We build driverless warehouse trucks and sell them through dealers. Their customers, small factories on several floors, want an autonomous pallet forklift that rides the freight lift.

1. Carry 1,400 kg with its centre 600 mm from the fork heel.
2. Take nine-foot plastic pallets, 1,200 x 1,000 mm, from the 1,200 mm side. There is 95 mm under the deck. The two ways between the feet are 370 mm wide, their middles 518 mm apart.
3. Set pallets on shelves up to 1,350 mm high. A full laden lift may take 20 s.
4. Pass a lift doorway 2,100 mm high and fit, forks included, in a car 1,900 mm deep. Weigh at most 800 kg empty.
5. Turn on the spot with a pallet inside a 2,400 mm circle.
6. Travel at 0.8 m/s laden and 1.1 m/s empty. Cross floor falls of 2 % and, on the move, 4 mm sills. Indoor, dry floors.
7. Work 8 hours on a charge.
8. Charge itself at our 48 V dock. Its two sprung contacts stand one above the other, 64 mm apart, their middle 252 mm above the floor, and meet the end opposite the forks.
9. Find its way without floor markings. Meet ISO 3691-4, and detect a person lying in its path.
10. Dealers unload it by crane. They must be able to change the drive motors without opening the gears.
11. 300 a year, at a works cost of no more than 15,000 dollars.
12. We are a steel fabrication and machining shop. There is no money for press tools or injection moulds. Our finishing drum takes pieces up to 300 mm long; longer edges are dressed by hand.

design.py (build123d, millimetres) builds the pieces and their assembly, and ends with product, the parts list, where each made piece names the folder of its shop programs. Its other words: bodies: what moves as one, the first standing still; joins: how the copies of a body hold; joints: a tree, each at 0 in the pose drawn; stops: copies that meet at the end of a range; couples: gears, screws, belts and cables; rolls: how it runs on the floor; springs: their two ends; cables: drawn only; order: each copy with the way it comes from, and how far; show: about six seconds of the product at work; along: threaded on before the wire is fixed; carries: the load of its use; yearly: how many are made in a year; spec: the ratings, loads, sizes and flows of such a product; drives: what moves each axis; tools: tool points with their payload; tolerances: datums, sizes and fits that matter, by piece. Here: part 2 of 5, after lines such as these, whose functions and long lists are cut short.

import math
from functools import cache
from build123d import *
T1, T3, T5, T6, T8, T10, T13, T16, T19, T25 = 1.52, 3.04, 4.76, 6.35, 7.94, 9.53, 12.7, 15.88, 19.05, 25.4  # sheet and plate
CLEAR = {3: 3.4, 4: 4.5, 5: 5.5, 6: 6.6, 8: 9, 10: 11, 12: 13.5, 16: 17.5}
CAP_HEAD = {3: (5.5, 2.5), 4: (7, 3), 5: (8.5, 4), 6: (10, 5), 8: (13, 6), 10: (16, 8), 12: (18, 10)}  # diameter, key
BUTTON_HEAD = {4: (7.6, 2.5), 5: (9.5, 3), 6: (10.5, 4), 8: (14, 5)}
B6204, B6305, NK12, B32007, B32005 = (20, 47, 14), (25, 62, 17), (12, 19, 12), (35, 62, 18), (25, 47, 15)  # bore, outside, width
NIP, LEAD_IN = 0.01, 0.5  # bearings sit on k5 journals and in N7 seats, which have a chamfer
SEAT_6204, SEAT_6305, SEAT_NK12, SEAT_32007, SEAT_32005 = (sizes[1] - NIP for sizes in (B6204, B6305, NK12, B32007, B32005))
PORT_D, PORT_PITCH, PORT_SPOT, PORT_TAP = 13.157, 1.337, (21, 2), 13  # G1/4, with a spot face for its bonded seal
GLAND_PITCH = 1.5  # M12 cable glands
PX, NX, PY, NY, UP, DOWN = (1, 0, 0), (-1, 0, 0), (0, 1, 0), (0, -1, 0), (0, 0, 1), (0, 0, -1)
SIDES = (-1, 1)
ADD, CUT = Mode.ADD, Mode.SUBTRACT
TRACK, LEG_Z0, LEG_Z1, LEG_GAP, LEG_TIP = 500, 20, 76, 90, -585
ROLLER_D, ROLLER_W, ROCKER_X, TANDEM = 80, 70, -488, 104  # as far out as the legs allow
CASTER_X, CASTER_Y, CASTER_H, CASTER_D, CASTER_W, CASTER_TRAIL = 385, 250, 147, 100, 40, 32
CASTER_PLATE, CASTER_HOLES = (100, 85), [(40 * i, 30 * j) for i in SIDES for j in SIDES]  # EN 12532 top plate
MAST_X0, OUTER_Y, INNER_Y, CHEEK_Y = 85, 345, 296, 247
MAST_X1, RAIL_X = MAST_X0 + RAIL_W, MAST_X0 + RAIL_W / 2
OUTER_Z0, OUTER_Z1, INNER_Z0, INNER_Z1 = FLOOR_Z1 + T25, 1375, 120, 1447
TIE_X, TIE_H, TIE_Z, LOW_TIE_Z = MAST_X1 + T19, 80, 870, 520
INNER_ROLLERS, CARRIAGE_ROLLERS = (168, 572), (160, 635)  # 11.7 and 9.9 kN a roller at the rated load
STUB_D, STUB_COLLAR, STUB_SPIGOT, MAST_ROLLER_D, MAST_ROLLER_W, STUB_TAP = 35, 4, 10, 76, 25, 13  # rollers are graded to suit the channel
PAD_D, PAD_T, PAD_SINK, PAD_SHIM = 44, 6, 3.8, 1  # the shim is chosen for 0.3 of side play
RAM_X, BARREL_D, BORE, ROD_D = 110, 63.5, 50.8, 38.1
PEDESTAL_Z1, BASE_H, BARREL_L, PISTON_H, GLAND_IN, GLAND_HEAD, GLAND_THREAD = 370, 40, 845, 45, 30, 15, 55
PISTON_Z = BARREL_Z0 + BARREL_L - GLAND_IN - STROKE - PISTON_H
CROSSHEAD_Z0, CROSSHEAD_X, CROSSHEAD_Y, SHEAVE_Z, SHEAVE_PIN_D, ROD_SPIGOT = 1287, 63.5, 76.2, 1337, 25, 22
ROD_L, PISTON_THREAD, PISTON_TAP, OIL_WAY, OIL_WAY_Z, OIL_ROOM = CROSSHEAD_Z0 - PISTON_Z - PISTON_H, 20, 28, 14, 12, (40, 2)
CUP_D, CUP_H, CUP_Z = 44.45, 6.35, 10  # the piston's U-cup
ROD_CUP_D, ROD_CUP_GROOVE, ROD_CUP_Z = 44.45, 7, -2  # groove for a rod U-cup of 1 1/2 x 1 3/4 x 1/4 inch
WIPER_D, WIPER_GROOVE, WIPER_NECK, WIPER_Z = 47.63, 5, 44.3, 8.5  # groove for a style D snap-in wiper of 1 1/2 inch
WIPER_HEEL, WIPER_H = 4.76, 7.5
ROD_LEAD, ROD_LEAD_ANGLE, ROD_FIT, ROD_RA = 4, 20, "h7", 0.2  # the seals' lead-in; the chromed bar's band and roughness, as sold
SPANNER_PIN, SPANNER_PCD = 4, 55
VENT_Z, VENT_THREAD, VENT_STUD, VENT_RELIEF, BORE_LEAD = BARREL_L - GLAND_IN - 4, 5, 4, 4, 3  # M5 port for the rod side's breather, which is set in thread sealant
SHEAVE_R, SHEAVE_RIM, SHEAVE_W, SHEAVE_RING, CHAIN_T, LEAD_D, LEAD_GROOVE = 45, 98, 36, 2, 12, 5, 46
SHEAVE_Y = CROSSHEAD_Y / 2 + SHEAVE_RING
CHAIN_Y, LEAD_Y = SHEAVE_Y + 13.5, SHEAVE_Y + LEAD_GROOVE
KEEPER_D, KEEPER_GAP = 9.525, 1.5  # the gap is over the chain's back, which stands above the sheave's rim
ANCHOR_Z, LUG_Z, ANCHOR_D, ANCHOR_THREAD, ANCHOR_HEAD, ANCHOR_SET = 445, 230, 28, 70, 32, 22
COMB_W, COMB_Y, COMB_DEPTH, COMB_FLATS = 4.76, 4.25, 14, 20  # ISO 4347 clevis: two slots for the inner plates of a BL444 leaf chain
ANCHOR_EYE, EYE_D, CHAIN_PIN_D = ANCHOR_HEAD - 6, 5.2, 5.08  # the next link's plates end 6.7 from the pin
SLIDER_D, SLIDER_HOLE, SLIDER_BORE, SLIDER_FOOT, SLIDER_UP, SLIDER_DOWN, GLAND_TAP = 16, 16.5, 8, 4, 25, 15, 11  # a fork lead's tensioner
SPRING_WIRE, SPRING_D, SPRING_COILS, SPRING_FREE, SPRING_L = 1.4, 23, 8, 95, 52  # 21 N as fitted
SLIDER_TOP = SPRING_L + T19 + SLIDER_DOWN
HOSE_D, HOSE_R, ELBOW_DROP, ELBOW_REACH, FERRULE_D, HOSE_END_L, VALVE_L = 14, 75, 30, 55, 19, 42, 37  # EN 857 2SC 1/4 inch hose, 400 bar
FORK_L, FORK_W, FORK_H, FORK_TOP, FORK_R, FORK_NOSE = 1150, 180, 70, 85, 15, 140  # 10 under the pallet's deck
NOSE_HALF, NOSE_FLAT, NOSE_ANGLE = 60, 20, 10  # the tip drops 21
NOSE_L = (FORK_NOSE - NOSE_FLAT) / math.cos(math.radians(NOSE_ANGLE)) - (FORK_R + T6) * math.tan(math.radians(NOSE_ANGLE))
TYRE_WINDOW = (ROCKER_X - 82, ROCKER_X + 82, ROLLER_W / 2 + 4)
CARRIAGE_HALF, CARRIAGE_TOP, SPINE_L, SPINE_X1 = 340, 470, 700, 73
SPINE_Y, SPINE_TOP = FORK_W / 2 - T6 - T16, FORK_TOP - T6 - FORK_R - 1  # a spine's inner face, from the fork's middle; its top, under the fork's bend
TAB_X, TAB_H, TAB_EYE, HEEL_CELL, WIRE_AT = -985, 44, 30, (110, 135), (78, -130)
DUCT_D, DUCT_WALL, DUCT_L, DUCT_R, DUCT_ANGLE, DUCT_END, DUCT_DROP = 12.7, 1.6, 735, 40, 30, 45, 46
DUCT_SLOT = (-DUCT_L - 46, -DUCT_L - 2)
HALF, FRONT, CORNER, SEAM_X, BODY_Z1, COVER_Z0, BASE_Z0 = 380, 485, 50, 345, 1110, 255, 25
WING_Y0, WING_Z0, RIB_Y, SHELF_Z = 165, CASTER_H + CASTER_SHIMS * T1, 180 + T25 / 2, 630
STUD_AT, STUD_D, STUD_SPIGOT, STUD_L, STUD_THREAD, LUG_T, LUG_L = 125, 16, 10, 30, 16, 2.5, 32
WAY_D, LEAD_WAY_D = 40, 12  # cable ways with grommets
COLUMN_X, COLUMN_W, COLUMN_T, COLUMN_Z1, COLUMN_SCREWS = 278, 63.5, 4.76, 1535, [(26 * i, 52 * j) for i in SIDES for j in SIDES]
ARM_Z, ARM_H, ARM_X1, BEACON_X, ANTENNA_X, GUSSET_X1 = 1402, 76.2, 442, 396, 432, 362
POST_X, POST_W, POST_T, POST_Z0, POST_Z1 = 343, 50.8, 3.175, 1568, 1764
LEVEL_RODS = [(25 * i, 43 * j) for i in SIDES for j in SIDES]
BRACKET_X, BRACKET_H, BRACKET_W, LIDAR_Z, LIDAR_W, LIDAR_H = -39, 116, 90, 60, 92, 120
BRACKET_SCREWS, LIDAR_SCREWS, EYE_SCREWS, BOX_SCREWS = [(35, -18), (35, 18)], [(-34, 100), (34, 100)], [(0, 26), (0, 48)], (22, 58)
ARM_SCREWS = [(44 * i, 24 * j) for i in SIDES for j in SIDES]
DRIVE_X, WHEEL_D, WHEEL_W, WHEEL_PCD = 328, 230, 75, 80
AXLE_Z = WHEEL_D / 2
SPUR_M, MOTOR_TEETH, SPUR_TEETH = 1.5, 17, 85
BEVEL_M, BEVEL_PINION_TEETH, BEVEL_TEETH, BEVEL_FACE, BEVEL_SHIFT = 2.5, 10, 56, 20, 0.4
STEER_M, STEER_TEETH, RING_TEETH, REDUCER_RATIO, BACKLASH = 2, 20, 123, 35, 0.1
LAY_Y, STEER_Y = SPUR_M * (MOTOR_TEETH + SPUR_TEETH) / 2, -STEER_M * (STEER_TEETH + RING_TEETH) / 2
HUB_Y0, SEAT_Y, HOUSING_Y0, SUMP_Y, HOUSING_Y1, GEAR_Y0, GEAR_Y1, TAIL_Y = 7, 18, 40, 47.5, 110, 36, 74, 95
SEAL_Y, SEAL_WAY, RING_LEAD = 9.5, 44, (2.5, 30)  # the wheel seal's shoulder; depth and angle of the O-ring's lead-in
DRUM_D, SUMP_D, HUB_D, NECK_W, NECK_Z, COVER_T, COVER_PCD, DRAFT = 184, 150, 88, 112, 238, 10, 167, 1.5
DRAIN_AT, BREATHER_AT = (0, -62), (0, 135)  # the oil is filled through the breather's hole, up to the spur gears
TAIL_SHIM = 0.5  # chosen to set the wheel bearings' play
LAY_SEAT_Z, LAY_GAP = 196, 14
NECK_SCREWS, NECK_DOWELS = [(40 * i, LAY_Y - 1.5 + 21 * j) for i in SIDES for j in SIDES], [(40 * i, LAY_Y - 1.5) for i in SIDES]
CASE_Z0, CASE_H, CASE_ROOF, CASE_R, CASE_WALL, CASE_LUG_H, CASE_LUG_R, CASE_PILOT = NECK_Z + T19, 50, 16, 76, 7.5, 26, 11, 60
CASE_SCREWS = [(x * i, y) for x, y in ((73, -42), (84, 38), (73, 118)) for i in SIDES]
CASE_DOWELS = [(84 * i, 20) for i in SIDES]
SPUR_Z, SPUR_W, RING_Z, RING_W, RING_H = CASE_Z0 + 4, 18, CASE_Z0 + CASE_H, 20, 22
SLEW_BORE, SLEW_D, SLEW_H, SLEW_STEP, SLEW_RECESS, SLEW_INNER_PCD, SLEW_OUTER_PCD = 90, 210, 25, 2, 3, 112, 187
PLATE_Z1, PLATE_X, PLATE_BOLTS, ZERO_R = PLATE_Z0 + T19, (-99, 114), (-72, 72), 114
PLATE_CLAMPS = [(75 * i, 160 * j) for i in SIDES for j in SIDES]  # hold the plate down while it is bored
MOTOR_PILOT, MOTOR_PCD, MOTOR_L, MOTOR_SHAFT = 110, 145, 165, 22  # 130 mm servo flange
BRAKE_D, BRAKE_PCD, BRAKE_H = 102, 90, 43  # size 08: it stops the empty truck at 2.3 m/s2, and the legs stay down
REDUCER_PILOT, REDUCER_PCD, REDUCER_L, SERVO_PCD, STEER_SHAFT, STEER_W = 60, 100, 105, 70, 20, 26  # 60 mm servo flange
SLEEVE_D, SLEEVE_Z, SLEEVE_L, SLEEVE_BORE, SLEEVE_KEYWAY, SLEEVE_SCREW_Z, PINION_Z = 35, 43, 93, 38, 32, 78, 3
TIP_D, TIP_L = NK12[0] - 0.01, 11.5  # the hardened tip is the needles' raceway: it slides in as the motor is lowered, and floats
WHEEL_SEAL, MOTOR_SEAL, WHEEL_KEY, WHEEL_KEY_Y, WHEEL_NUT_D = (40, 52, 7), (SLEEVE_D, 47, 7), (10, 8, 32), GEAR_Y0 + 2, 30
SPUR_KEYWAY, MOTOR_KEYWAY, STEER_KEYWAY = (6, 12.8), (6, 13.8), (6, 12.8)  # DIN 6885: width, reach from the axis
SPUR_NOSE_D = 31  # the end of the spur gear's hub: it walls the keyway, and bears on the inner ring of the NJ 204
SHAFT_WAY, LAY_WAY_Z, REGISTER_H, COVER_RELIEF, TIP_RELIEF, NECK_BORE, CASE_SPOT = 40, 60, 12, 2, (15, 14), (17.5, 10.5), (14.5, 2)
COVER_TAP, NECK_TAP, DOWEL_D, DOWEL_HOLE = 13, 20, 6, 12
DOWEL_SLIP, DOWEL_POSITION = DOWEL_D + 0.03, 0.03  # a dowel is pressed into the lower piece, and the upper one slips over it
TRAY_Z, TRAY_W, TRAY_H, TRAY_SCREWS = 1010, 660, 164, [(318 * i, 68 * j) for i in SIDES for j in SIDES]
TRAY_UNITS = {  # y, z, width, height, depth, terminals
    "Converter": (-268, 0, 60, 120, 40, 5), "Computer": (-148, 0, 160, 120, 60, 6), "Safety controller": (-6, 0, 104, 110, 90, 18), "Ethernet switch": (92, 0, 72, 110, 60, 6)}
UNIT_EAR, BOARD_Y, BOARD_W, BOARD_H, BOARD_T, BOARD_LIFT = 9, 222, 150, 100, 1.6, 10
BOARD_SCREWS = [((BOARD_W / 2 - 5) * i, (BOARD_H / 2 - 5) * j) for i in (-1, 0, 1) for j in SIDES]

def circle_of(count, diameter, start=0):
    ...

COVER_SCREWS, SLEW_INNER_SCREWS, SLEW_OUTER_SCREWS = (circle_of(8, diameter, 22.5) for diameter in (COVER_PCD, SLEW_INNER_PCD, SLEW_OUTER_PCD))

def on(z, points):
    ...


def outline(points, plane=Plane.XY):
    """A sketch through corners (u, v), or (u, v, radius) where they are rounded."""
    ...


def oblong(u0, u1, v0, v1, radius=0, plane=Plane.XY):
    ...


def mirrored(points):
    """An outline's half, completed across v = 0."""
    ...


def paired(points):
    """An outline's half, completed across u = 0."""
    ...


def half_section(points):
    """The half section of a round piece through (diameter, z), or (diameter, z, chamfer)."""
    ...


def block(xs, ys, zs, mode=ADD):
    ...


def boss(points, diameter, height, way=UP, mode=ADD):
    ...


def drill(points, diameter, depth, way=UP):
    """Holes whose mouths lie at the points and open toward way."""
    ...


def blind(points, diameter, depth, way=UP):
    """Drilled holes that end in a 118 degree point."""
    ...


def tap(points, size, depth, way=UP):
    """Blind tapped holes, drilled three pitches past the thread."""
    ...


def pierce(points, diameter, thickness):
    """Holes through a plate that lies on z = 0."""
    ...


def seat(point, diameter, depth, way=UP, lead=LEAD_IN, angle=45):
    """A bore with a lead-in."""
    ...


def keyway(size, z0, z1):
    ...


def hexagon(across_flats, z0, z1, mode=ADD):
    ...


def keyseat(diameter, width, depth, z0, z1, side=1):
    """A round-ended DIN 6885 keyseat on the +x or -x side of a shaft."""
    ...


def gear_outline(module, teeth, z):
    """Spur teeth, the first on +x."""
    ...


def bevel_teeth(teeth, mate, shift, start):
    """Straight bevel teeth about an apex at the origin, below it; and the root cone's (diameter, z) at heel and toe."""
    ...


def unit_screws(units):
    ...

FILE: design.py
@cache
def make_chain_keeper():
    # keeps slack chains and leads on their sheaves
    with BuildPart() as bar:
        Cylinder(KEEPER_D / 2, 2 * (SHEAVE_Y + LEAD_GROOVE + 6))
    return bar.part


@cache
def make_roller_stub():
    journal, end = STUB_D + NIP, STUB_COLLAR + MAST_ROLLER_W - 0.5
    with BuildPart() as stub:
        revolve(half_section([(0, -STUB_SPIGOT), (STUB_D - 0.3, -STUB_SPIGOT, 1), (STUB_D - 0.3, 0), (46, 0), (46, STUB_COLLAR), (journal, STUB_COLLAR), (journal, end, 1), (0, end)]), Axis.Z)
        tap([(0, 0, end)], 6, STUB_TAP)
    return stub.part


@cache
def make_thrust_pad():
    # holds a mast roller on its stub, and guides sideways on the channel's web
    with BuildPart() as pad:
        revolve(half_section([(CLEAR[6], 0), (PAD_D, 0), (PAD_D, PAD_T, 1), (CLEAR[6] + 2 * PAD_SINK, PAD_T), (CLEAR[6], PAD_T - PAD_SINK)]), Axis.Z)
    return pad.part


@cache
def make_sheave():
    """A tread for the leaf chain, on two 6305 bearings, and beside it a groove for the carriage's lead."""
    rim, tread, groove, mid, end = SHEAVE_RIM, 2 * SHEAVE_R - CHAIN_T, 2 * SHEAVE_R - LEAD_D, SHEAVE_W / 2, LEAD_GROOVE + 6
    with BuildPart() as sheave:
        revolve(half_section([(SEAT_6305, 0, LEAD_IN), (rim, 0, 0.5), (rim, 3), (tread, 3), (tread, 24), (rim, 24), (rim, end - 9), (groove, end - 9), (groove, end - 3), (rim, end - 3), (rim, end, 0.5),
                              (74, end), (74, SHEAVE_W), (SEAT_6305, SHEAVE_W, LEAD_IN), (SEAT_6305, mid + 1), (55, mid + 1), (55, mid - 1), (SEAT_6305, mid - 1)]), Axis.Z)
    return sheave.part


@cache
def make_sheave_pin():
    journal, clip = SHEAVE_PIN_D - 0.02, SHEAVE_Y + SHEAVE_W
    end = [(journal, clip), (23.9, clip), (23.9, clip + 1.3), (journal, clip + 1.3), (journal, clip + 6, 1), (0, clip + 6)]  # DIN 471 groove
    with BuildPart() as pin:
        revolve(half_section(mirrored(end)), Axis.Z)
    return pin.part


@cache
def make_chain_anchor():
    with BuildPart() as anchor:
        revolve(half_section([(0, -ANCHOR_THREAD), (16, -ANCHOR_THREAD, 1.5), (16, -5), (13, -5), (13, 0), (ANCHOR_D, 0), (ANCHOR_D, ANCHOR_HEAD, 1), (0, ANCHOR_HEAD)]), Axis.Z)
        for s in SIDES:
            block((-15, 15), (s * COMB_Y - COMB_W / 2, s * COMB_Y + COMB_W / 2), (ANCHOR_HEAD - COMB_DEPTH, ANCHOR_HEAD), CUT)
            block((-15, 15), (s * COMB_FLATS / 2, s * ANCHOR_D), (ANCHOR_HEAD - COMB_DEPTH, ANCHOR_HEAD), CUT)
        drill([(0, COMB_FLATS / 2, ANCHOR_EYE)], EYE_D, COMB_FLATS, PY)
    return anchor.part


@cache
def make_lead_slider():
    # its gland grips a fork lead, and its spring keeps the lead taut as the chains stretch
    core, shoulder = 12 - GLAND_PITCH, SPRING_L - SLIDER_UP
    with BuildPart() as slider:
        revolve(half_section([(SLIDER_BORE, -SLIDER_FOOT, 1), (SPRING_D + 2, -SLIDER_FOOT, 0.5), (SPRING_D + 2, 0), (19.5, 0), (19.5, shoulder), (SLIDER_D, shoulder), (SLIDER_D, SLIDER_TOP, 0.5),
                              (SLIDER_BORE, SLIDER_TOP)]), Axis.Z)
        blind([(0, 0, SLIDER_TOP)], core, GLAND_TAP + 3 * GLAND_PITCH)
        drill([(0, 0, SLIDER_TOP)], 12, GLAND_TAP)
    return slider.part


@cache
def make_lead_spring():
    with BuildPart() as spring:
        revolve(half_section([(SPRING_D - 2 * SPRING_WIRE, 0), (SPRING_D, 0), (SPRING_D, SPRING_L), (SPRING_D - 2 * SPRING_WIRE, SPRING_L)]), Axis.Z)
    return spring.part


# ================================================================ lift cylinder
@cache
def make_barrel():
    """Honed tube. The bore is relieved at the vent, so that the piston's seal goes in clear of the port's edge."""
    root, relief = BARREL_L - GLAND_IN + 2, VENT_Z - VENT_RELIEF
    with BuildPart() as barrel:
        revolve(half_section([(BORE, 0), (BARREL_D, 0), (BARREL_D, BARREL_L), (GLAND_THREAD, BARREL_L), (GLAND_THREAD, root + 4), (GLAND_THREAD + 0.6, root + 4), (GLAND_THREAD + 0.6, root),
                              (BORE + 2, root), (BORE + 2, relief), (BORE, relief - BORE_LEAD)]), Axis.Z)
        drill([(BARREL_D / 2, 0, VENT_Z)], VENT_THREAD, 10, PX)  # vents the rod side
    return barrel.part


@cache
def make_cylinder_base():
    top = PISTON_Z - PEDESTAL_Z1
    with BuildPart() as base:
        revolve(half_section([(0, -30), (BORE - 0.5, -30, 1), (BORE - 0.5, 0), (BARREL_D, 0), (BARREL_D, BASE_H), (BORE - 0.3, BASE_H), (BORE - 0.3, top, 1), (0, top)]), Axis.Z)
        blind([(0, 0, top)], OIL_WAY, top - OIL_WAY_Z)
        drill([(0, 0, top)], *OIL_ROOM)  # lets the oil under the seated piston
        for diameter, depth in (PORT_SPOT, (PORT_D, PORT_SPOT[1] + PORT_TAP), (11.8, BARREL_D / 2)):
            drill([(0, BARREL_D / 2, BASE_H / 2)], diameter, depth, PY)
        tap([(0, -(BORE - 0.5) / 2, -15)], 8, 17, NY)
    return base.part


@cache
def make_gland():
    """It guides the rod, and holds a U-cup with a wiper above it. Both seals and the room between them are packed with grease."""
    guide, land, neck = ROD_D + 0.1, ROD_CUP_Z + ROD_CUP_GROOVE, WIPER_Z + WIPER_GROOVE
    with BuildPart() as gland:
        revolve(half_section([(guide, -GLAND_IN, 1), (BORE - 0.3, -GLAND_IN, 0.5), (BORE - 0.3, -24), (GLAND_THREAD, -24, 1), (GLAND_THREAD, -4), (GLAND_THREAD - 2.4, -4), (GLAND_THREAD - 2.4, 0),
                              (BARREL_D - 0.5, 0), (BARREL_D - 0.5, GLAND_HEAD, 1), (WIPER_NECK, GLAND_HEAD, LEAD_IN), (WIPER_NECK, neck), (WIPER_D, neck), (WIPER_D, WIPER_Z), (guide, WIPER_Z),
                              (guide, land), (ROD_CUP_D, land), (ROD_CUP_D, ROD_CUP_Z), (guide, ROD_CUP_Z)]), Axis.Z)
        blind(on(GLAND_HEAD, [(0, s * SPANNER_PCD / 2) for s in SIDES]), SPANNER_PIN, 6)  # for a pin spanner
    return gland.part


@cache
def make_piston():
    """Its thread is blind, so no oil passes along the rod."""
    skirt, land = BORE - 0.25, CUP_Z + CUP_H + 0.3
    with BuildPart() as piston:
        revolve(half_section([(0, 0), (skirt, 0, 1), (skirt, CUP_Z), (CUP_D, CUP_Z), (CUP_D, land), (skirt, land), (skirt, PISTON_H, 1), (0, PISTON_H)]), Axis.Z)
        tap([(0, 0, PISTON_H)], PISTON_THREAD, PISTON_TAP)
    return piston.part


@cache
def make_piston_rod():
    """CK45 cylinder bar, sold induction-hardened 1 to 1.5 deep to 55 HRC or more, ground, hard chromed 20 um and polished. Thread and spigot lie in its soft core."""
    top, nose = ROD_L + ROD_SPIGOT, ROD_D - 2 * ROD_LEAD * math.tan(math.radians(ROD_LEAD_ANGLE))
    with BuildPart() as rod:
        revolve(half_section([(0, 2 - PISTON_TAP), (PISTON_THREAD, 2 - PISTON_TAP, 1.5), (PISTON_THREAD, -5), (16.4, -5), (16.4, 0), (ROD_D, 0, 0.5), (ROD_D, ROD_L - ROD_LEAD), (nose, ROD_L),
                              (24.8, ROD_L), (24.8, top, 1), (0, top)]), Axis.Z)
    return rod.part


# ================================================================ carriage
@cache
def make_carriage_plate():
    """It stands on the four spines, and the forks' ends are butt-welded to its face."""
    with BuildPart() as plate:
        extrude(outline(paired([(CARRIAGE_HALF, SPINE_TOP), (CARRIAGE_HALF, CARRIAGE_TOP, 40)])), T13)
        for s in SIDES:  # over the legs
            extrude(oblong(s * TRACK / 2 - SPINE_Y, s * TRACK / 2 + SPINE_Y, 0, FORK_TOP - T6, 6), T13, mode=CUT)
        pierce([HEEL_CELL], 12, T13)
    return plate.part


@cache
def make_cheek():
    """It stands on a heel plate, and carries two mast rollers."""
    (low, high), foot = CARRIAGE_ROLLERS, FORK_TOP - T6 + T16
    with BuildPart() as plate:
        extrude(outline([(T13, foot), (SPINE_X1 - 6, foot), (SPINE_X1 + 4, low - 50, 15), (RAIL_X + 38, low - 50, 30), (RAIL_X + 38, high + 38, 30), (MAST_X0 + 10, high + 38, 30),
                         (MAST_X0 - 10, CARRIAGE_TOP - 10, 40), (T13, CARRIAGE_TOP - 10)]), T16)
        pierce([(RAIL_X, z) for z in CARRIAGE_ROLLERS], STUB_D, T16)
    return plate.part


@cache
def make_heel_plate():
    # carries the pull of a fork's top on into both spines and the cheek
    with BuildPart() as plate:
        extrude(oblong(T13, SPINE_X1, -SPINE_Y, SPINE_Y), T16)
    return plate.part


@cache
def make_chain_lug():
    with BuildPart() as plate:
        extrude(outline(mirrored([(T13, 150), (RAM_X - 22, 150, 10)])), T19)
        pierce([(RAM_X, 0)], 98, T19)
        pierce([(RAM_X - SHEAVE_R, s * CHAIN_Y) for s in SIDES], CLEAR[16], T19)
        pierce([(RAM_X - SHEAVE_R, s * LEAD_Y) for s in SIDES], SLIDER_HOLE, T19)
        tap([(*WIRE_AT, 0)], 4, 10, DOWN)
    return plate.part


def fork_channel():
    """A fork up to the bend of its nose. Its top face is z = 0."""
    half, end = FORK_W / 2, FORK_NOSE - FORK_L
    extrude(outline(paired([(half - T6, -T6, FORK_R), (half - T6, -FORK_H), (half, -FORK_H), (half, 0, FORK_R + T6)]), Plane.YZ.offset(end)), -end, dir=PX)
    block((end - NOSE_FLAT, end), (-NOSE_HALF, NOSE_HALF), (-T6, 0))
    extrude(oblong(TYRE_WINDOW[0], TYRE_WINDOW[1], -TYRE_WINDOW[2], TYRE_WINDOW[2], 15), T6, dir=DOWN, mode=CUT)
    extrude(outline([(end, -FORK_H), (end + 120, -FORK_H), (end, -FORK_H + 30)], Plane.XZ), half, both=True, mode=CUT)
    extrude(oblong(*DUCT_SLOT, -DUCT_DROP - 7, -DUCT_DROP + 7, 4, Plane.XZ), half, both=True, mode=CUT)


def fork_nose(plane):
    """The tapered blade; it runs along the plane's -x, and lies under it."""
    extrude(outline(mirrored([(0, NOSE_HALF), (-NOSE_L, 35, 20)]), plane), T6, dir=-plane.z_dir)


@cache
def make_fork():
    start = FORK_NOSE - NOSE_FLAT - FORK_L
    bend = Axis((start, 0, -FORK_R - T6), NY)
    with BuildPart() as fork:
        fork_channel()
        revolve(oblong(-NOSE_HALF, NOSE_HALF, -T6, 0, 0, Plane.YZ.offset(start)), bend, NOSE_ANGLE)
        fork_nose(Plane(Pos(bend.position) * Rot(0, -NOSE_ANGLE, 0) * Pos(0, 0, FORK_R + T6)))
    return fork.part


@cache
def make_fork_spine():
    # doubles a fork's flange, and rises behind the carriage plate as its heel
    low, high = FORK_TOP - FORK_H + 2, SPINE_TOP
    with BuildPart() as plate:
        extrude(outline([(-SPINE_L, high), (-SPINE_L, high - 15), (200 - SPINE_L, low), (SPINE_X1, low, 15), (SPINE_X1, 240, 60), (T13 + 20, CARRIAGE_TOP - 45), (T13, CARRIAGE_TOP - 45),
                         (T13, high)]), T16)
    return plate.part


@cache
def make_lead_duct():
    # runs along a fork's inner flange, clear of the leg, and turns in through it
    with BuildPart() as duct:
        with BuildLine() as path:
            run = Line((0, 0), (-DUCT_L, 0))
            bend = JernArc(run @ 1, run % 1, DUCT_R, -DUCT_ANGLE)
            Line(bend @ 1, bend @ 1 + (bend % 1) * DUCT_END)
        with BuildSketch(Plane.YZ) as tube:
            Circle(DUCT_D / 2)
            Circle(DUCT_D / 2 - DUCT_WALL, mode=CUT)
        sweep(tube.sketch, path.line)
    return duct.part


@cache
def make_tip_tab():
    with BuildPart() as tab:
        extrude(outline(paired([(20, 0), (14, -TAB_H, 8)])), T6)
        pierce([(0, -TAB_EYE)], 12, T6)
    return tab.part


# ================================================================ drive unit
def housing_outline(y, grow=0.0):
    """Drum and neck, seen along the wheel's axle (local z); the neck points to local +y."""
    with BuildSketch(Plane.XY.offset(y)) as sketch:
        Circle(DRUM_D / 2 + grow)
        Rectangle(NECK_W + 2 * grow, NECK_Z - AXLE_Z + 4 + grow, align=(Align.CENTER, Align.MIN))
        fillet(sketch.vertices().filter_by_position(Axis.Y, 20, DRUM_D / 2), 12 - grow)
    return sketch.sketch


def housing_casting(stock):
    """Drafted from the cover's face."""
    lean = math.tan(math.radians(DRAFT))
    loft([housing_outline(HOUSING_Y0, -lean * (HOUSING_Y1 - HOUSING_Y0)), housing_outline(HOUSING_Y1 + stock, lean * stock)], ruled=True)
    revolve(half_section([(0, HUB_Y0), (HUB_D - 2, HUB_Y0), (HUB_D, HOUSING_Y0 - 4), (HUB_D + 8, HOUSING_Y0), (0, HOUSING_Y0)]), Axis.Z)


def sump(stock):
    """The cored room for the bevel gear."""
    return outline([(0, SUMP_Y), (SUMP_D / 2 - 3.5, SUMP_Y, 4), (SUMP_D / 2 - 2 + stock * 1.5 / (HOUSING_Y1 - SUMP_Y), HOUSING_Y1 + stock), (0, HOUSING_Y1 + stock)], Plane.XZ)


@cache
def make_gear_housing():
    top = NECK_Z - AXLE_Z
    with BuildPart() as housing:
        housing_casting(0)
        block((-NECK_W, NECK_W), (top, top + 10), (0, HOUSING_Y1), CUT)
        seat((0, 0, HOUSING_Y1), SUMP_D, REGISTER_H, UP, *RING_LEAD)
        revolve(sump(0), Axis.Z, mode=CUT)
        seat((0, 0, SUMP_Y), SEAT_32007, SUMP_Y - SEAT_Y)
        seat((0, 0, SEAT_Y), WHEEL_SEAL[1], SEAT_Y - SEAL_Y, UP, 1, 30)
        drill([(0, 0, SEAL_Y)], SEAL_WAY, SEAL_Y)
        tap(on(HOUSING_Y1, COVER_SCREWS), 6, COVER_TAP)
        seat((0, top, LAY_Y), SEAT_6204, NECK_Z - LAY_SEAT_Z, PY)
        drill([(0, top, LAY_Y)], SHAFT_WAY, top - LAY_WAY_Z, PY)
        tap([(x, top, y) for x, y in NECK_SCREWS], 10, NECK_TAP, PY)
        blind([(x, top, y) for x, y in NECK_DOWELS], DOWEL_D, DOWEL_HOLE, PY)
    return housing.part


@cache
def make_side_cover():
    """Its flange stands on z = 0; spigot and bearing boss reach into the housing."""
    spigot, seal, end = SUMP_D - 0.06, SUMP_D - 4.8, TAIL_Y - HOUSING_Y1
    with BuildPart() as cover:
        revolve(half_section([(0, COVER_T), (DRUM_D - 2, COVER_T, 1), (DRUM_D - 2, 0), (spigot, 0), (spigot, -3), (seal, -3), (seal, -7), (spigot, -7), (spigot, -10, 1), (64, -10), (64, end, 1),
                              (SEAT_32005, end, LEAD_IN), (SEAT_32005, TAIL_SHIM), (SHAFT_WAY, TAIL_SHIM), (SHAFT_WAY, COVER_RELIEF), (0, COVER_RELIEF)]), Axis.Z)
        pierce(COVER_SCREWS, CLEAR[6], COVER_T)
        drill([(*DRAIN_AT, COVER_T)], 10, COVER_T + 10)
    return cover.part


@cache
def make_wheel_shaft():
    """z is the distance from the wheel's middle."""
    with BuildPart() as shaft:
        revolve(half_section([(0, -20), (49.9, -20, 1), (49.9, -10), (104, -10, 1), (104, 4, 1), (40, 4), (40, SEAT_Y, 1), (35.01, SEAT_Y), (35.01, GEAR_Y1 - 2, 0.5), (27.6, GEAR_Y1 - 2), (27.6, GEAR_Y1 + 1),
                              (WHEEL_NUT_D, GEAR_Y1 + 1), (WHEEL_NUT_D, TAIL_Y, 1), (25.01, TAIL_Y), (25.01, HOUSING_Y1, 1), (0, HOUSING_Y1)]), Axis.Z)
        drill(on(4, circle_of(5, WHEEL_PCD)), 12, 14)
        for s in SIDES:
            keyseat(B32007[0], WHEEL_KEY[0], WHEEL_KEY[0] / 2, WHEEL_KEY_Y, WHEEL_KEY_Y + WHEEL_KEY[2], s)
    return shaft.part


def case_outline(z, radius):
    with BuildSketch(Plane.XY.offset(z)) as sketch:
        with Locations((0, LAY_Y / 2)):
            SlotCenterToCenter(LAY_Y, 2 * radius, rotation=90)
    return sketch.sketch


@cache
def make_case_floor():
    with BuildPart() as plate:
        with BuildSketch() as plan:
            add(case_outline(0, CASE_R))
            with Locations(*CASE_SCREWS, *CASE_DOWELS):
                Circle(CASE_LUG_R + 2)
        extrude(amount=T19)
        pierce([(0, LAY_Y)], SHAFT_WAY, T19)
        seat((0, 0, T19), SEAT_NK12, NK12[2])
        drill([(0, 0, T19)], *TIP_RELIEF)
        pierce(NECK_SCREWS, CLEAR[10], T19)
        drill(on(T19, NECK_SCREWS), *NECK_BORE)
        pierce(NECK_DOWELS, DOWEL_SLIP, T19)
        pierce(CASE_DOWELS, DOWEL_D, T19)
        pierce(CASE_SCREWS, 8, T19)
    return plate.part


def case_casting(stock):
    """Drafted from the joint face."""
    lean = math.tan(math.radians(DRAFT))
    loft([case_outline(-stock, CASE_R + lean * stock), case_outline(CASE_H + stock, CASE_R - lean * (CASE_H + stock))], ruled=True)
    with BuildSketch(Plane.XY.offset(-stock)) as lugs:
        add(case_outline(0, CASE_R - 1 + lean * stock))
        with Locations(*CASE_SCREWS, *CASE_DOWELS):
            Circle(CASE_LUG_R + 2 + lean * stock)
        offset(amount=8)
        offset(amount=-8)  # blends the lugs into the wall
    extrude(lugs.sketch, CASE_LUG_H + stock, taper=DRAFT)


def case_room(stock):
    """The cored room for the spur gears."""
    lean, roof, inside = math.tan(math.radians(DRAFT)), CASE_H - CASE_ROOF, CASE_R - CASE_WALL
    with BuildPart(mode=Mode.PRIVATE) as room:
        loft([case_outline(-stock, inside + lean * stock), case_outline(roof, inside - lean * roof)], ruled=True)
        fillet(room.edges().group_by(Axis.Z)[-1], 3)
    return room.part


@cache
def make_spur_case():
    with BuildPart() as case:
        case_casting(0)
        add(case_room(1), mode=CUT)
        boss([(0, 0, CASE_H)], CASE_PILOT - 0.06, 4)
        seat((0, 0, CASE_H + 4), *MOTOR_SEAL[1:])
        drill([(0, 0, CASE_H)], SHAFT_WAY, CASE_H)
        drill(on(CASE_H, SLEW_INNER_SCREWS), 8, CASE_ROOF)
        drill([(*BREATHER_AT, CASE_H)], 10, CASE_ROOF)
        pierce(CASE_SCREWS, CLEAR[8], CASE_LUG_H)
        drill(on(CASE_H, CASE_SCREWS), CASE_SPOT[0], CASE_H - CASE_LUG_H + CASE_SPOT[1])
        pierce(CASE_DOWELS, DOWEL_SLIP, CASE_LUG_H)
    return case.part


@cache
def make_pinion_spacer():
    with BuildPart() as spacer:
        revolve(half_section([(20.2, 0), (27, 0), (27, LAY_GAP), (20.2, LAY_GAP)]), Axis.Z)
    return spacer.part


@cache
def make_spur_gear():
    hub = NECK_Z - SPUR_Z
    with BuildPart() as gear:
        extrude(gear_outline(SPUR_M, SPUR_TEETH, 0), SPUR_W, dir=UP)
        revolve(half_section([(0, hub), (SPUR_NOSE_D, hub, 0.5), (SPUR_NOSE_D, hub + 4), (36, hub + 4, 0.5), (36, -1.5), (39, 0), (0, 0)]), Axis.Z)
        drill([(0, 0, SPUR_W)], B6204[0], SPUR_W - hub)
        keyway(SPUR_KEYWAY, hub, SPUR_W)
    return gear.part

@cache
def make_motor_pinion():
    """A sleeve on the motor's shaft; its tip runs in the case floor, which is z = 0."""
    floor = SLEEVE_L - SLEEVE_BORE
    with BuildPart() as pinion:
        revolve(half_section([(0, -TIP_L), (TIP_D, -TIP_L, 1), (TIP_D, PINION_Z), (21, PINION_Z), (21, SLEEVE_Z), (SLEEVE_D, SLEEVE_Z, 1.5), (SLEEVE_D, SLEEVE_L, 0.5),
                              (MOTOR_SHAFT, SLEEVE_L, LEAD_IN), (MOTOR_SHAFT, floor), (0, floor)]), Axis.Z)
        extrude(gear_outline(SPUR_M, MOTOR_TEETH, PINION_Z), SPUR_W + 2, dir=UP)
        keyway(MOTOR_KEYWAY, SLEEVE_L - SLEEVE_KEYWAY, SLEEVE_L)
        drill([(-SLEEVE_D / 2, 0, SLEEVE_SCREW_Z)], 5, SLEEVE_D / 2, NX)
    return pinion.part


@cache
def make_ring_gear():
    rim = STEER_M * (RING_TEETH - 5)
    with BuildPart() as gear:
        revolve(half_section([(CASE_PILOT, 0, 0.5), (rim, 0), (rim, RING_W), (144, RING_W), (144, RING_H), (SLEW_BORE - 0.06, RING_H), (SLEW_BORE - 0.06, RING_H + 4, 0.5), (CASE_PILOT, RING_H + 4)]), Axis.Z)
        pierce(SLEW_INNER_SCREWS, CLEAR[8], RING_H)
        pierce([(ZERO_R, 0)], 6, RING_W)  # for the screw whose head the zero switch finds
        extrude(gear_outline(STEER_M, RING_TEETH, 0).make_holes([Wire.make_circle(rim / 2)]), RING_W, dir=UP)
    return gear.part


@cache
def make_steering_pinion():
    with BuildPart() as pinion:
        extrude(gear_outline(STEER_M, STEER_TEETH, 0), STEER_W, dir=UP)
        revolve(half_section([(0, 0), (STEER_SHAFT + 1, 0), (STEER_SHAFT, 0.5), (STEER_SHAFT, STEER_W - 0.5), (STEER_SHAFT + 1, STEER_W), (0, STEER_W)]), Axis.Z, mode=CUT)
        keyway(STEER_KEYWAY, 0, STEER_W)
    return pinion.part


@cache
def make_drive_plate():
    with BuildPart() as plate:
        extrude(oblong(*PLATE_X, -RIB_Y - 16, RIB_Y + 16, 15), T19)
        seat((0, 0, 0), SLEW_D, SLEW_RECESS, DOWN)  # centres the slewing bearing on the motor's pilot
        seat((0, 0, T19), MOTOR_PILOT, T19)
        seat((0, STEER_Y, T19), REDUCER_PILOT, T19)
        pierce(circle_of(4, MOTOR_PCD, 45), 8, T19)
        pierce([(x, STEER_Y + y) for x, y in circle_of(4, REDUCER_PCD, 45)], 6, T19)
        pierce(SLEW_OUTER_SCREWS + PLATE_CLAMPS, CLEAR[8], T19)
        pierce([(x, s * RIB_Y) for x in PLATE_BOLTS for s in SIDES], CLEAR[12], T19)
        pierce([(0, ZERO_R)], 12, T19)
    return plate.part


# ================================================================ sensor column and post
def box_tube(width, height, wall, length):
    extrude(oblong(-width / 2, width / 2, -height / 2, height / 2, 1.5 * wall), length)
    extrude(oblong(wall - width / 2, width / 2 - wall, wall - height / 2, height / 2 - wall, wall / 2), length, mode=CUT)


@cache
def make_column():
    with BuildPart() as tube:
        box_tube(COLUMN_W, COLUMN_W, COLUMN_T, COLUMN_Z1 - BODY_Z1 - T10)
        drill([(COLUMN_W / 2, 0, ARM_Z - BODY_Z1 - T10)], 25, COLUMN_T, PX)
        drill([(12, -COLUMN_W / 2, OUTER_Z1 - TIE_H / 2 - BODY_Z1 - T10)], LEAD_WAY_D, COLUMN_T, NY)  # the limit switch's lead
    return tube.part


@cache
def make_column_foot():
    with BuildPart() as plate:
        extrude(oblong(-42, 42, -66, 66, 8), T10)
        pierce([(0, 0)], WAY_D, T10)
        pierce(COLUMN_SCREWS, CLEAR[8], T10)
    return plate.part


@cache
def make_column_head():
    """About the post's axis."""
    with BuildPart() as plate:
        extrude(oblong(COLUMN_X - POST_X - COLUMN_W / 2 - 4, 37, -55, 55, 8), T10)
        pierce([(COLUMN_X - POST_X + 8, 0)], 30, T10)
        pierce(LEVEL_RODS, 8, T10)
    return plate.part


@cache
def make_column_gusset():
    with BuildPart() as plate:
        extrude(outline([(0, 0), (0, ARM_Z - COLUMN_Z1 + 15, 5), (GUSSET_X1 - COLUMN_X, ARM_Z - COLUMN_Z1 + 15, 5), (GUSSET_X1 - COLUMN_X, 0)]), T5)
    return plate.part


@cache
def make_sensor_arm():
    """z runs outward from the column; local +y is up."""
    root = COLUMN_X + COLUMN_W / 2
    with BuildPart() as tube:
        box_tube(COLUMN_W, ARM_H, COLUMN_T, ARM_X1 - root)
        drill([(0, ARM_H / 2, BEACON_X - root)], 16, COLUMN_T, PY)
        drill([(0, ARM_H / 2, ANTENNA_X - root)], 10, COLUMN_T, PY)
    return tube.part


@cache
def make_arm_end():
    with BuildPart() as plate:
        extrude(oblong(-53, 53, -ARM_H / 2, ARM_H / 2, 5), T6)
        pierce([(0, 0)], 25, T6)
        pierce(ARM_SCREWS, 5, T6)
    return plate.part


@cache
def make_post():
    with BuildPart() as tube:
        box_tube(POST_W, POST_W, POST_T, POST_Z1 - POST_Z0 - T6)
        drill([(-POST_W / 2, 0, z) for z in BOX_SCREWS], 3, POST_T, NX)
    return tube.part


@cache
def make_post_foot():
    with BuildPart() as plate:
        extrude(oblong(-60, 48, -55, 55, 8), T6)
        pierce(LEVEL_RODS, CLEAR[8], T6)
        pierce([(-42, 0), (0, 0)], 18, T6)
    return plate.part


@cache
def make_post_top():
    with BuildPart() as plate:
        extrude(oblong(BRACKET_X, 46, -35, 35, 6), T6)
        pierce(BRACKET_SCREWS, 6, T6)
    return plate.part


@cache
def make_lidar_bracket():
    with BuildPart() as bracket:
        extrude(outline([(BRACKET_X, BRACKET_H), (BRACKET_X, 0, 2 * T5 + 1), (46, 0), (46, T5), (BRACKET_X + T5, T5, T5 + 1), (BRACKET_X + T5, BRACKET_H)], Plane.XZ), BRACKET_W / 2, both=True)
        pierce(BRACKET_SCREWS, CLEAR[6], T5)
        drill([(BRACKET_X, *p) for p in LIDAR_SCREWS], CLEAR[5], T5, NX)
        drill([(BRACKET_X, *p) for p in EYE_SCREWS], CLEAR[4], T5, NX)
    return bracket.part


# ================================================================ electronics
@cache
def make_electronics_plate():
    with BuildPart() as plate:
        extrude(oblong(-TRAY_W / 2, TRAY_W / 2, -TRAY_H / 2, TRAY_H / 2, 8), T8)
        pierce(TRAY_SCREWS, CLEAR[6], T8)
        pierce(unit_screws(TRAY_UNITS), 5, T8)
        pierce([(BOARD_Y + y, z) for y, z in BOARD_SCREWS], 3, T8)
    return plate.part


@cache
def make_io_board():
    with BuildPart() as board:
        extrude(oblong(-BOARD_W / 2, BOARD_W / 2, -BOARD_H / 2, BOARD_H / 2), BOARD_T)
        pierce(BOARD_SCREWS, 3.2, BOARD_T)
    return board.part


# ================================================================ bought: standard parts
@cache
def make_screw(standard, size, length):
    with BuildPart() as screw:
        shank = [(0, -length), (size, -length, min(0.6, 0.12 * size))]
        if standard == "ISO4762":
            (head, key), top = CAP_HEAD[size], size
            revolve(half_section([*shank, (size, 0), (head, 0), (head, top, size / 10), (0, top)]), Axis.Z)
        elif standard == "ISO7380":
            (head, key), top = BUTTON_HEAD[size], 0.55 * size
            revolve(half_section([*shank, (size, 0), (head, 0), (head, 0.15 * top), (0.9 * head, 0.4 * top), (0.7 * head, 0.78 * top), (1.25 * key, top), (0, top)]), Axis.Z)
        elif standard == "ISO10642":
            key, top = BUTTON_HEAD[size][1], 0
            revolve(half_section([*shank, (size, -0.62 * size), (2.24 * size, 0), (0, 0)]), Axis.Z)
        else:
            key, top = size / 2, 0
            revolve(half_section([*shank, (size, 0), (0, 0)]), Axis.Z)
        if standard != "ROD":
            hexagon(key, top - 0.45 * size, top, CUT)
    return screw.part


@cache
def make_nut(size, across_flats, height):
    with BuildPart() as nut:
        hexagon(across_flats, 0, height)
        revolve(half_section([(size, 0), (across_flats, 0), (1.16 * across_flats, height / 8), (1.16 * across_flats, height * 7 / 8), (across_flats, height), (size, height)]), Axis.Z, mode=Mode.INTERSECT)
    return nut.part


@cache
def make_ring(bore, outside, height):
    """Shims, washers, seals, ring nuts and, without a bore, dowels."""
    with BuildPart() as ring:
        revolve(half_section([(bore, 0), (outside, 0), (outside, height), (bore, height)]), Axis.Z)
    return ring.part


@cache
def make_lock_nut():
    with BuildPart() as nut:
        revolve(half_section([(30, 0), (45, 0, 1.5), (45, 7), (30, 7)]), Axis.Z)
        with PolarLocations(22.5, 4):
            Box(4, 5, 20, mode=CUT)
    return nut.part


@cache
def make_circlip(groove, outside, thickness, gap):
    with BuildPart() as clip:
        revolve(half_section([(groove, 0), (outside, 0), (outside, thickness), (groove, thickness)]), Axis.Z)
        block((0, outside), (-gap / 2, gap / 2), (0, thickness), CUT)
    return clip.part


@cache
def make_anchor_pin():
    """A leaf chain's clevis pin, with a head and a DIN 6799 groove."""
    shank, grip = CHAIN_PIN_D, COMB_FLATS / 2 + 0.1
    with BuildPart() as pin:
        revolve(half_section([(0, -grip - 3), (shank, -grip - 3, 0.5), (shank, -grip - 0.75), (4, -grip - 0.75), (4, -grip), (shank, -grip), (shank, grip), (8, grip), (8, grip + 1.5), (0, grip + 1.5)]), Axis.Z)
    return pin.part


@cache
def make_o_ring(bore, cord):
    with BuildPart() as ring:
        Torus((bore + cord) / 2, cord / 2)
    return ring.part


@cache
def make_u_cup(groove, track):
    """It sits on the groove's diameter and slides on the track's. Its lips point down, and are drawn as wide as they are free."""
    middle, s = (groove + track) / 2, 1 if track > groove else -1
    with BuildPart() as cup:
        revolve(half_section([(groove, CUP_H), (groove, 3), (groove - 0.5 * s, 0.8), (groove + 0.5 * s, 0), (middle - 0.8 * s, 0), (middle, 2), (middle + 0.8 * s, 0),
                              (track - 0.5 * s, 0), (track + 0.5 * s, 0.8), (track - 0.2 * s, 3), (track - 0.2 * s, CUP_H)]), Axis.Z)
    return cup.part


@cache
def make_rod_wiper():
    """Its lip points up, and is drawn as narrow as it is free."""
    with BuildPart() as wiper:
        revolve(half_section([(ROD_D + 1.5, 0), (WIPER_D, 0, 0.3), (WIPER_D, WIPER_HEEL), (WIPER_NECK - 0.3, WIPER_HEEL), (ROD_D + 0.5, WIPER_H), (ROD_D - 1.5, WIPER_H), (ROD_D + 1.5, WIPER_HEEL - 1)]), Axis.Z)
    return wiper.part


@cache
def make_vent_breather():
    """Air passes through its bore and its porous cap."""
    with BuildPart() as breather:
        revolve(half_section([(0, -VENT_STUD), (VENT_THREAD, -VENT_STUD, 0.5), (VENT_THREAD, 4), (7, 4), (5.5, 12), (0, 12)]), Axis.Z)
        hexagon(8, 0, 4)
        drill([(0, 0, -VENT_STUD)], 2.5, VENT_STUD + 10, DOWN)
    return breather.part


@cache
def make_key(width, height, length):
    """DIN 6885 A, its underside on x = 0, from z = 0 up."""
    with BuildPart() as key:
        with BuildSketch(Plane.YZ):
            with Locations((0, length / 2)):
                SlotOverall(length, width, rotation=90)
        extrude(amount=height)
    return key.part


@cache
def make_inner_ring(bore, outside, width):
    return make_ring(bore, bore + 0.32 * (outside - bore), width)


@cache
def make_outer_ring(bore, outside, width):
    """With the rolling elements and their shields."""
    inside, land = bore + 0.32 * (outside - bore) + 0.1, outside - 0.32 * (outside - bore)
    with BuildPart() as ring:
        revolve(half_section([(inside, 0.3), (land, 0.3), (land, 0), (outside, 0), (outside, width), (land, width), (land, width - 0.3), (inside, width - 0.3)]), Axis.Z)
    return ring.part


@cache
def make_spacer(size, across_flats, height, stud):
    with BuildPart() as spacer:
        hexagon(across_flats, 0, height)
        boss([(0, 0, 0)], size, stud, DOWN)
        drill([(0, 0, height)], size, min(10, height - 2))
    return spacer.part


@cache
def make_grommet(hole, lip, wall):
    bore = hole - 6
    with BuildPart() as grommet:
        revolve(half_section([(bore, -2), (lip, -2), (lip, 0), (hole, 0), (hole, wall), (lip, wall), (lip, wall + 2), (bore, wall + 2)]), Axis.Z)
    return grommet.part


@cache
def make_cable_gland():
    with BuildPart() as gland:
        revolve(half_section([(0, -8), (12, -8), (12, 5.5), (16.7, 5.5), (16.7, 17), (12, 22), (0, 22)]), Axis.Z)
        hexagon(15, 0, 3.5)
        drill([(0, 0, 22)], LEAD_D + 0.5, 30)
    return gland.part


@cache
def make_plug(head):
    with BuildPart() as plug:
        revolve(half_section([(0, -8), (10, -8), (10, 0), (14, 0), (14, head), (0, head)]), Axis.Z)
        hexagon(5, head - 5, head, CUT)
    return plug.part


@cache
def make_burst_valve():
    """Screws into the G1/4 port, and shuts if the hose bursts."""
    with BuildPart() as valve:
        hexagon(19, 0, 22)
        boss([(0, 0, -12)], PORT_D, VALVE_L + 12)
        drill([(0, 0, VALVE_L)], 7, VALVE_L + 12)
    return valve.part


@cache
def make_hose_elbow():
    """Its swivel nut seats on z = 0; the hose leaves along +x."""
    bend = 18
    with BuildPart() as elbow:
        hexagon(19, -12, 6)
        boss([(0, 0, 6)], 10, ELBOW_DROP - bend - 6)
        with BuildSketch(Plane.XY.offset(ELBOW_DROP - bend)) as tube:
            Circle(5)
        revolve(tube.sketch, Axis((bend, 0, ELBOW_DROP - bend), PY), 90)
        boss([(bend, 0, ELBOW_DROP)], 10, 5, PX)
        boss([(bend + 5, 0, ELBOW_DROP)], FERRULE_D, ELBOW_REACH - bend - 5, PX)
        drill([(0, 0, -12)], PORT_D, 12, DOWN)
    return elbow.part


@cache
def make_hose_end():
    with BuildPart() as fitting:
        hexagon(19, 0, 8)
        boss([(0, 0, -12)], PORT_D, 22)
        boss([(0, 0, 10)], FERRULE_D, HOSE_END_L - 10)
    return fitting.part


@cache
def make_cable_lug():
    """Its barrel points along +y."""
    with BuildPart() as lug:
        extrude(outline(paired([(8, -9, 7), (8, 9), (4, 14)])), LUG_T)
        boss([(0, 12, 5)], 10, LUG_L - 12, PY)
        pierce([(0, 0)], 8.4, LUG_T)
    return lug.part


# ================================================================ bought: wheels, gears and motors
@cache
def make_tyre(core, diameter, width, edge):
    with BuildPart() as tyre:
        revolve(outline([(core / 2, -width / 2), (diameter / 2, -width / 2, edge), (diameter / 2, width / 2, edge), (core / 2, width / 2)], Plane.XZ), Axis.Z)
    return tyre.part


@cache
def make_load_roller():
    half = ROLLER_W / 2
    with BuildPart() as roller:
        revolve(half_section(mirrored([(41, half - 14), (SEAT_6204, half - 14), (SEAT_6204, half, LEAD_IN), (60, half)])), Axis.Z)
    return roller.part


@cache
def make_drive_wheel():
    half = WHEEL_W / 2
    with BuildPart() as wheel:
        revolve(half_section([(50, -22), (160, -22), (174, -half), (190, -half), (190, half), (176, half), (168, -10, 4), (50, -10)]), Axis.Z)
        drill(on(-10, circle_of(5, WHEEL_PCD)), CLEAR[12], 12)
    return wheel.part


@cache
def make_caster_plate():
    under = CASTER_H - 8
    with BuildPart() as plate:
        extrude(oblong(-CASTER_PLATE[0] / 2, CASTER_PLATE[0] / 2, -CASTER_PLATE[1] / 2, CASTER_PLATE[1] / 2, 10, Plane.XY.offset(under)), 8)
        revolve(half_section([(0, 116), (32, 116), (32, 120), (20, 120), (20, 132), (72, 132), (72, under), (0, under)]), Axis.Z)
        drill(on(CASTER_H, CASTER_HOLES), CLEAR[8], 8)
    return plate.part


@cache
def make_caster_fork():
    """Swivel head, swing arms and spring."""
    hub, inside = CASTER_D / 2, CASTER_W / 2 + 2
    with BuildPart() as fork:
        revolve(half_section([(20.1, 120.05), (76, 120.05), (76, 131.95), (20.1, 131.95)]), Axis.Z)
        for y in (-inside, inside + 4):
            extrude(outline([(-26, 121), (-14, hub + 6), (-52, hub + 6), (-52, hub - 8), (CASTER_TRAIL + 14, hub - 14, 10), (CASTER_TRAIL + 14, hub + 14, 10), (14, hub + 20), (26, 121)], Plane.XZ.offset(-y)), 4)
        boss([(CASTER_TRAIL, -inside, hub)], 15, 2 * inside, PY)
        block((-52, -26), (-inside, inside), (hub - 2, hub + 6))
        block((-52, -26), (-14, 14), (114, 124))
        boss([(-39, 0, hub)], 14, 68)
        with Locations(*[(-39, 0, hub + 10 + 8 * k) for k in range(7)]):
            Torus(9, 3)
    return fork.part


@cache
def make_caster_wheel():
    half = CASTER_W / 2
    with BuildPart() as wheel:
        revolve(half_section(mirrored([(15.1, half + 1.9), (30, half + 1.9), (34, half - 6), (66, half - 6), (70, half), (78, half)])), Axis.Z)
    return wheel.part


@cache
def make_bevel_gear():
    teeth, (heel, toe) = bevel_teeth(BEVEL_TEETH, BEVEL_PINION_TEETH, -BEVEL_SHIFT, 0.5)
    back, start, end = SUMP_Y + 2.5 - LAY_Y, GEAR_Y0 - LAY_Y, GEAR_Y1 - LAY_Y
    with BuildPart() as gear:
        revolve(half_section([(35.01, start), (50, start), (50, back), (heel[0] - 4, back), heel, toe, (toe[0] - 4, toe[1] - 4), (50, toe[1] - 4), (50, end), (35.01, end)]), Axis.Z)
        block((-20.8, 20.8), (-5, 5), (start, end), CUT)
        add(teeth)
    return gear.part


@cache
def make_bevel_pinion():
    """Its shaft points to -z."""
    teeth, (heel, toe) = bevel_teeth(BEVEL_PINION_TEETH, BEVEL_TEETH, BEVEL_SHIFT, 0)
    shoulder, top = AXLE_Z - LAY_SEAT_Z, AXLE_Z - SPUR_Z - SPUR_W
    with BuildPart() as pinion:
        revolve(half_section([(0, toe[1]), toe, heel, (heel[0], heel[1] - 3), (27, heel[1] - 5), (27, shoulder), (20 + NIP, shoulder), (20 + NIP, AXLE_Z - NECK_Z), (19.99, AXLE_Z - NECK_Z), (19.99, top + 2), (16, top + 2), (16, top - 9), (0, top - 9)]), Axis.Z)
        add(teeth)
        keyseat(20, 6, 3.5, top + 5, top + 33)
    return pinion.part


@cache
def make_slewing_inner():
    with BuildPart() as ring:
        revolve(half_section([(SLEW_BORE, 0), (144, 0), (144, 8.5), (154, 13.5), (144, 18.5), (144, SLEW_H), (SLEW_BORE, SLEW_H)]), Axis.Z)
        pierce(SLEW_INNER_SCREWS, CLEAR[8], SLEW_H)
        drill(on(SLEW_H, SLEW_INNER_SCREWS), 14, 9)
    return ring.part


@cache
def make_slewing_outer():
    top = SLEW_H + SLEW_STEP
    with BuildPart() as ring:
        revolve(half_section([(SLEW_D - 0.04, SLEW_STEP), (144.15, SLEW_STEP), (144.15, 8.5), (154.15, 13.5), (144.15, 18.5), (144.15, top), (SLEW_D - 0.04, top)]), Axis.Z)
        drill(on(top, SLEW_OUTER_SCREWS), 8, SLEW_H)
    return ring.part


def servo_frame(width, flange, length, cut, pilot, pcd, hole):
    """A square flange on z = 0 with its pilot below, and a frame whose corners leave the screws free."""
    half = width / 2
    extrude(oblong(-half, half, -half, half, width / 12), flange)
    extrude(outline(paired([(half - cut, -half), (half, cut - half), (half, half - cut), (half - cut, half)])), length)
    boss([(0, 0, 0)], pilot, 3, DOWN)
    pierce(circle_of(4, pcd, 45), hole, flange)


@cache
def make_traction_stator():
    with BuildPart() as stator:
        servo_frame(130, 12, MOTOR_L, 40, MOTOR_PILOT - 0.04, MOTOR_PCD, CLEAR[8])
        block((60, 95), (-30, 30), (85, 145))
        revolve(half_section([(0, -3), (25.05, -3), (25.05, 18), (82, 18), (82, 147), (25.05, 147), (25.05, MOTOR_L), (0, MOTOR_L)]), Axis.Z, mode=CUT)
        drill(on(MOTOR_L, circle_of(3, BRAKE_PCD)), 5, 14)
    return stator.part


SHAFT_SHOULDER = CASE_Z0 + SLEEVE_L - PLATE_Z1


@cache
def make_traction_rotor():
    with BuildPart() as rotor:
        revolve(half_section([(0, -55), (MOTOR_SHAFT - 0.02, -55, 1), (MOTOR_SHAFT - 0.02, SHAFT_SHOULDER), (25, SHAFT_SHOULDER), (25, 18.1), (80, 18.1), (80, 146.9), (25, 146.9), (25, MOTOR_L),
                              (15, MOTOR_L), (15, MOTOR_L + BRAKE_H + 6), (0, MOTOR_L + BRAKE_H + 6)]), Axis.Z)
        block((6, 8), (-8, 8), (MOTOR_L + 2, MOTOR_L + BRAKE_H + 6), CUT)
        keyseat(MOTOR_SHAFT, 6, 3.5, -51, -29)
    return rotor.part


@cache
def make_brake_magnet():
    """With its hand release: a yoke whose lever latches, so that a dead truck can be pushed."""
    yoke = BRAKE_D / 2 + 5
    with BuildPart() as magnet:
        revolve(half_section([(30, 0), (BRAKE_D, 0), (BRAKE_D, 14), (BRAKE_D - 4, 14), (BRAKE_D - 4, 18), (BRAKE_D, 18), (BRAKE_D, BRAKE_H, 1), (18, BRAKE_H), (18, 13), (78, 13), (78, 5), (30, 5)]), Axis.Z)
        extrude(outline(mirrored([(-8, yoke + 4), (yoke + 4, yoke + 4, 40)]), Plane.XY.offset(20)) - outline(mirrored([(-8, yoke), (yoke, yoke, 36)]), Plane.XY.offset(20)), 12, dir=UP)
        for s in SIDES:
            boss([(0, s * (yoke - 8), 26)], 8, 10, (0, s, 0))
        boss([(yoke + 2, 0, 26)], 8, 30, PX)
        boss([(yoke + 30, 0, 26)], 16, 35, PX)
        pierce(circle_of(3, BRAKE_PCD), CLEAR[5], BRAKE_H)
        drill(on(BRAKE_H, circle_of(2, 72, 90)), 4, 9)
    return magnet.part


@cache
def make_brake_disc():
    with BuildPart() as disc:
        revolve(half_section([(15, 5.1), (76, 5.1), (76, 12.9), (15, 12.9)]), Axis.Z)
        block((6, 8), (-6, 6), (5.1, 12.9))
    return disc.part


@cache
def make_traction_encoder():
    with BuildPart() as encoder:
        revolve(half_section([(20, 0), (80, 0), (80, 3), (58, 3), (58, 24, 2), (0, 24), (0, 8), (20, 8)]), Axis.Z)
        boss([(20, s * 8, 14) for s in SIDES], 12, 20, PX)
        pierce(circle_of(2, 72, 90), CLEAR[4], 3)
    return encoder.part


PINION_SHOULDER = RING_Z - 1 + STEER_W - PLATE_Z1


@cache
def make_reducer_case():
    nose = PINION_SHOULDER + 5  # holds the output bearing close to the pinion
    with BuildPart() as case:
        extrude(oblong(-45, 45, -45, 45, 8), 10)
        revolve(half_section([(0, nose), (REDUCER_PILOT - 0.04, nose, 1), (REDUCER_PILOT - 0.04, 0), (80, 0), (80, 78, 2), (0, 78)]), Axis.Z)
        extrude(oblong(-31, 31, -31, 31, 5, Plane.XY.offset(78)), REDUCER_L - 78)
        revolve(half_section([(0, nose), (25.05, nose), (25.05, 30), (64, 30), (64, 62), (30.05, 62), (30.05, REDUCER_L - 4), (50, REDUCER_L - 4), (50, REDUCER_L), (0, REDUCER_L)]), Axis.Z, mode=CUT)
        pierce(circle_of(4, REDUCER_PCD, 45), CLEAR[6], 10)
        drill(on(REDUCER_L, circle_of(4, SERVO_PCD, 45)), 5, 12)
    return case.part
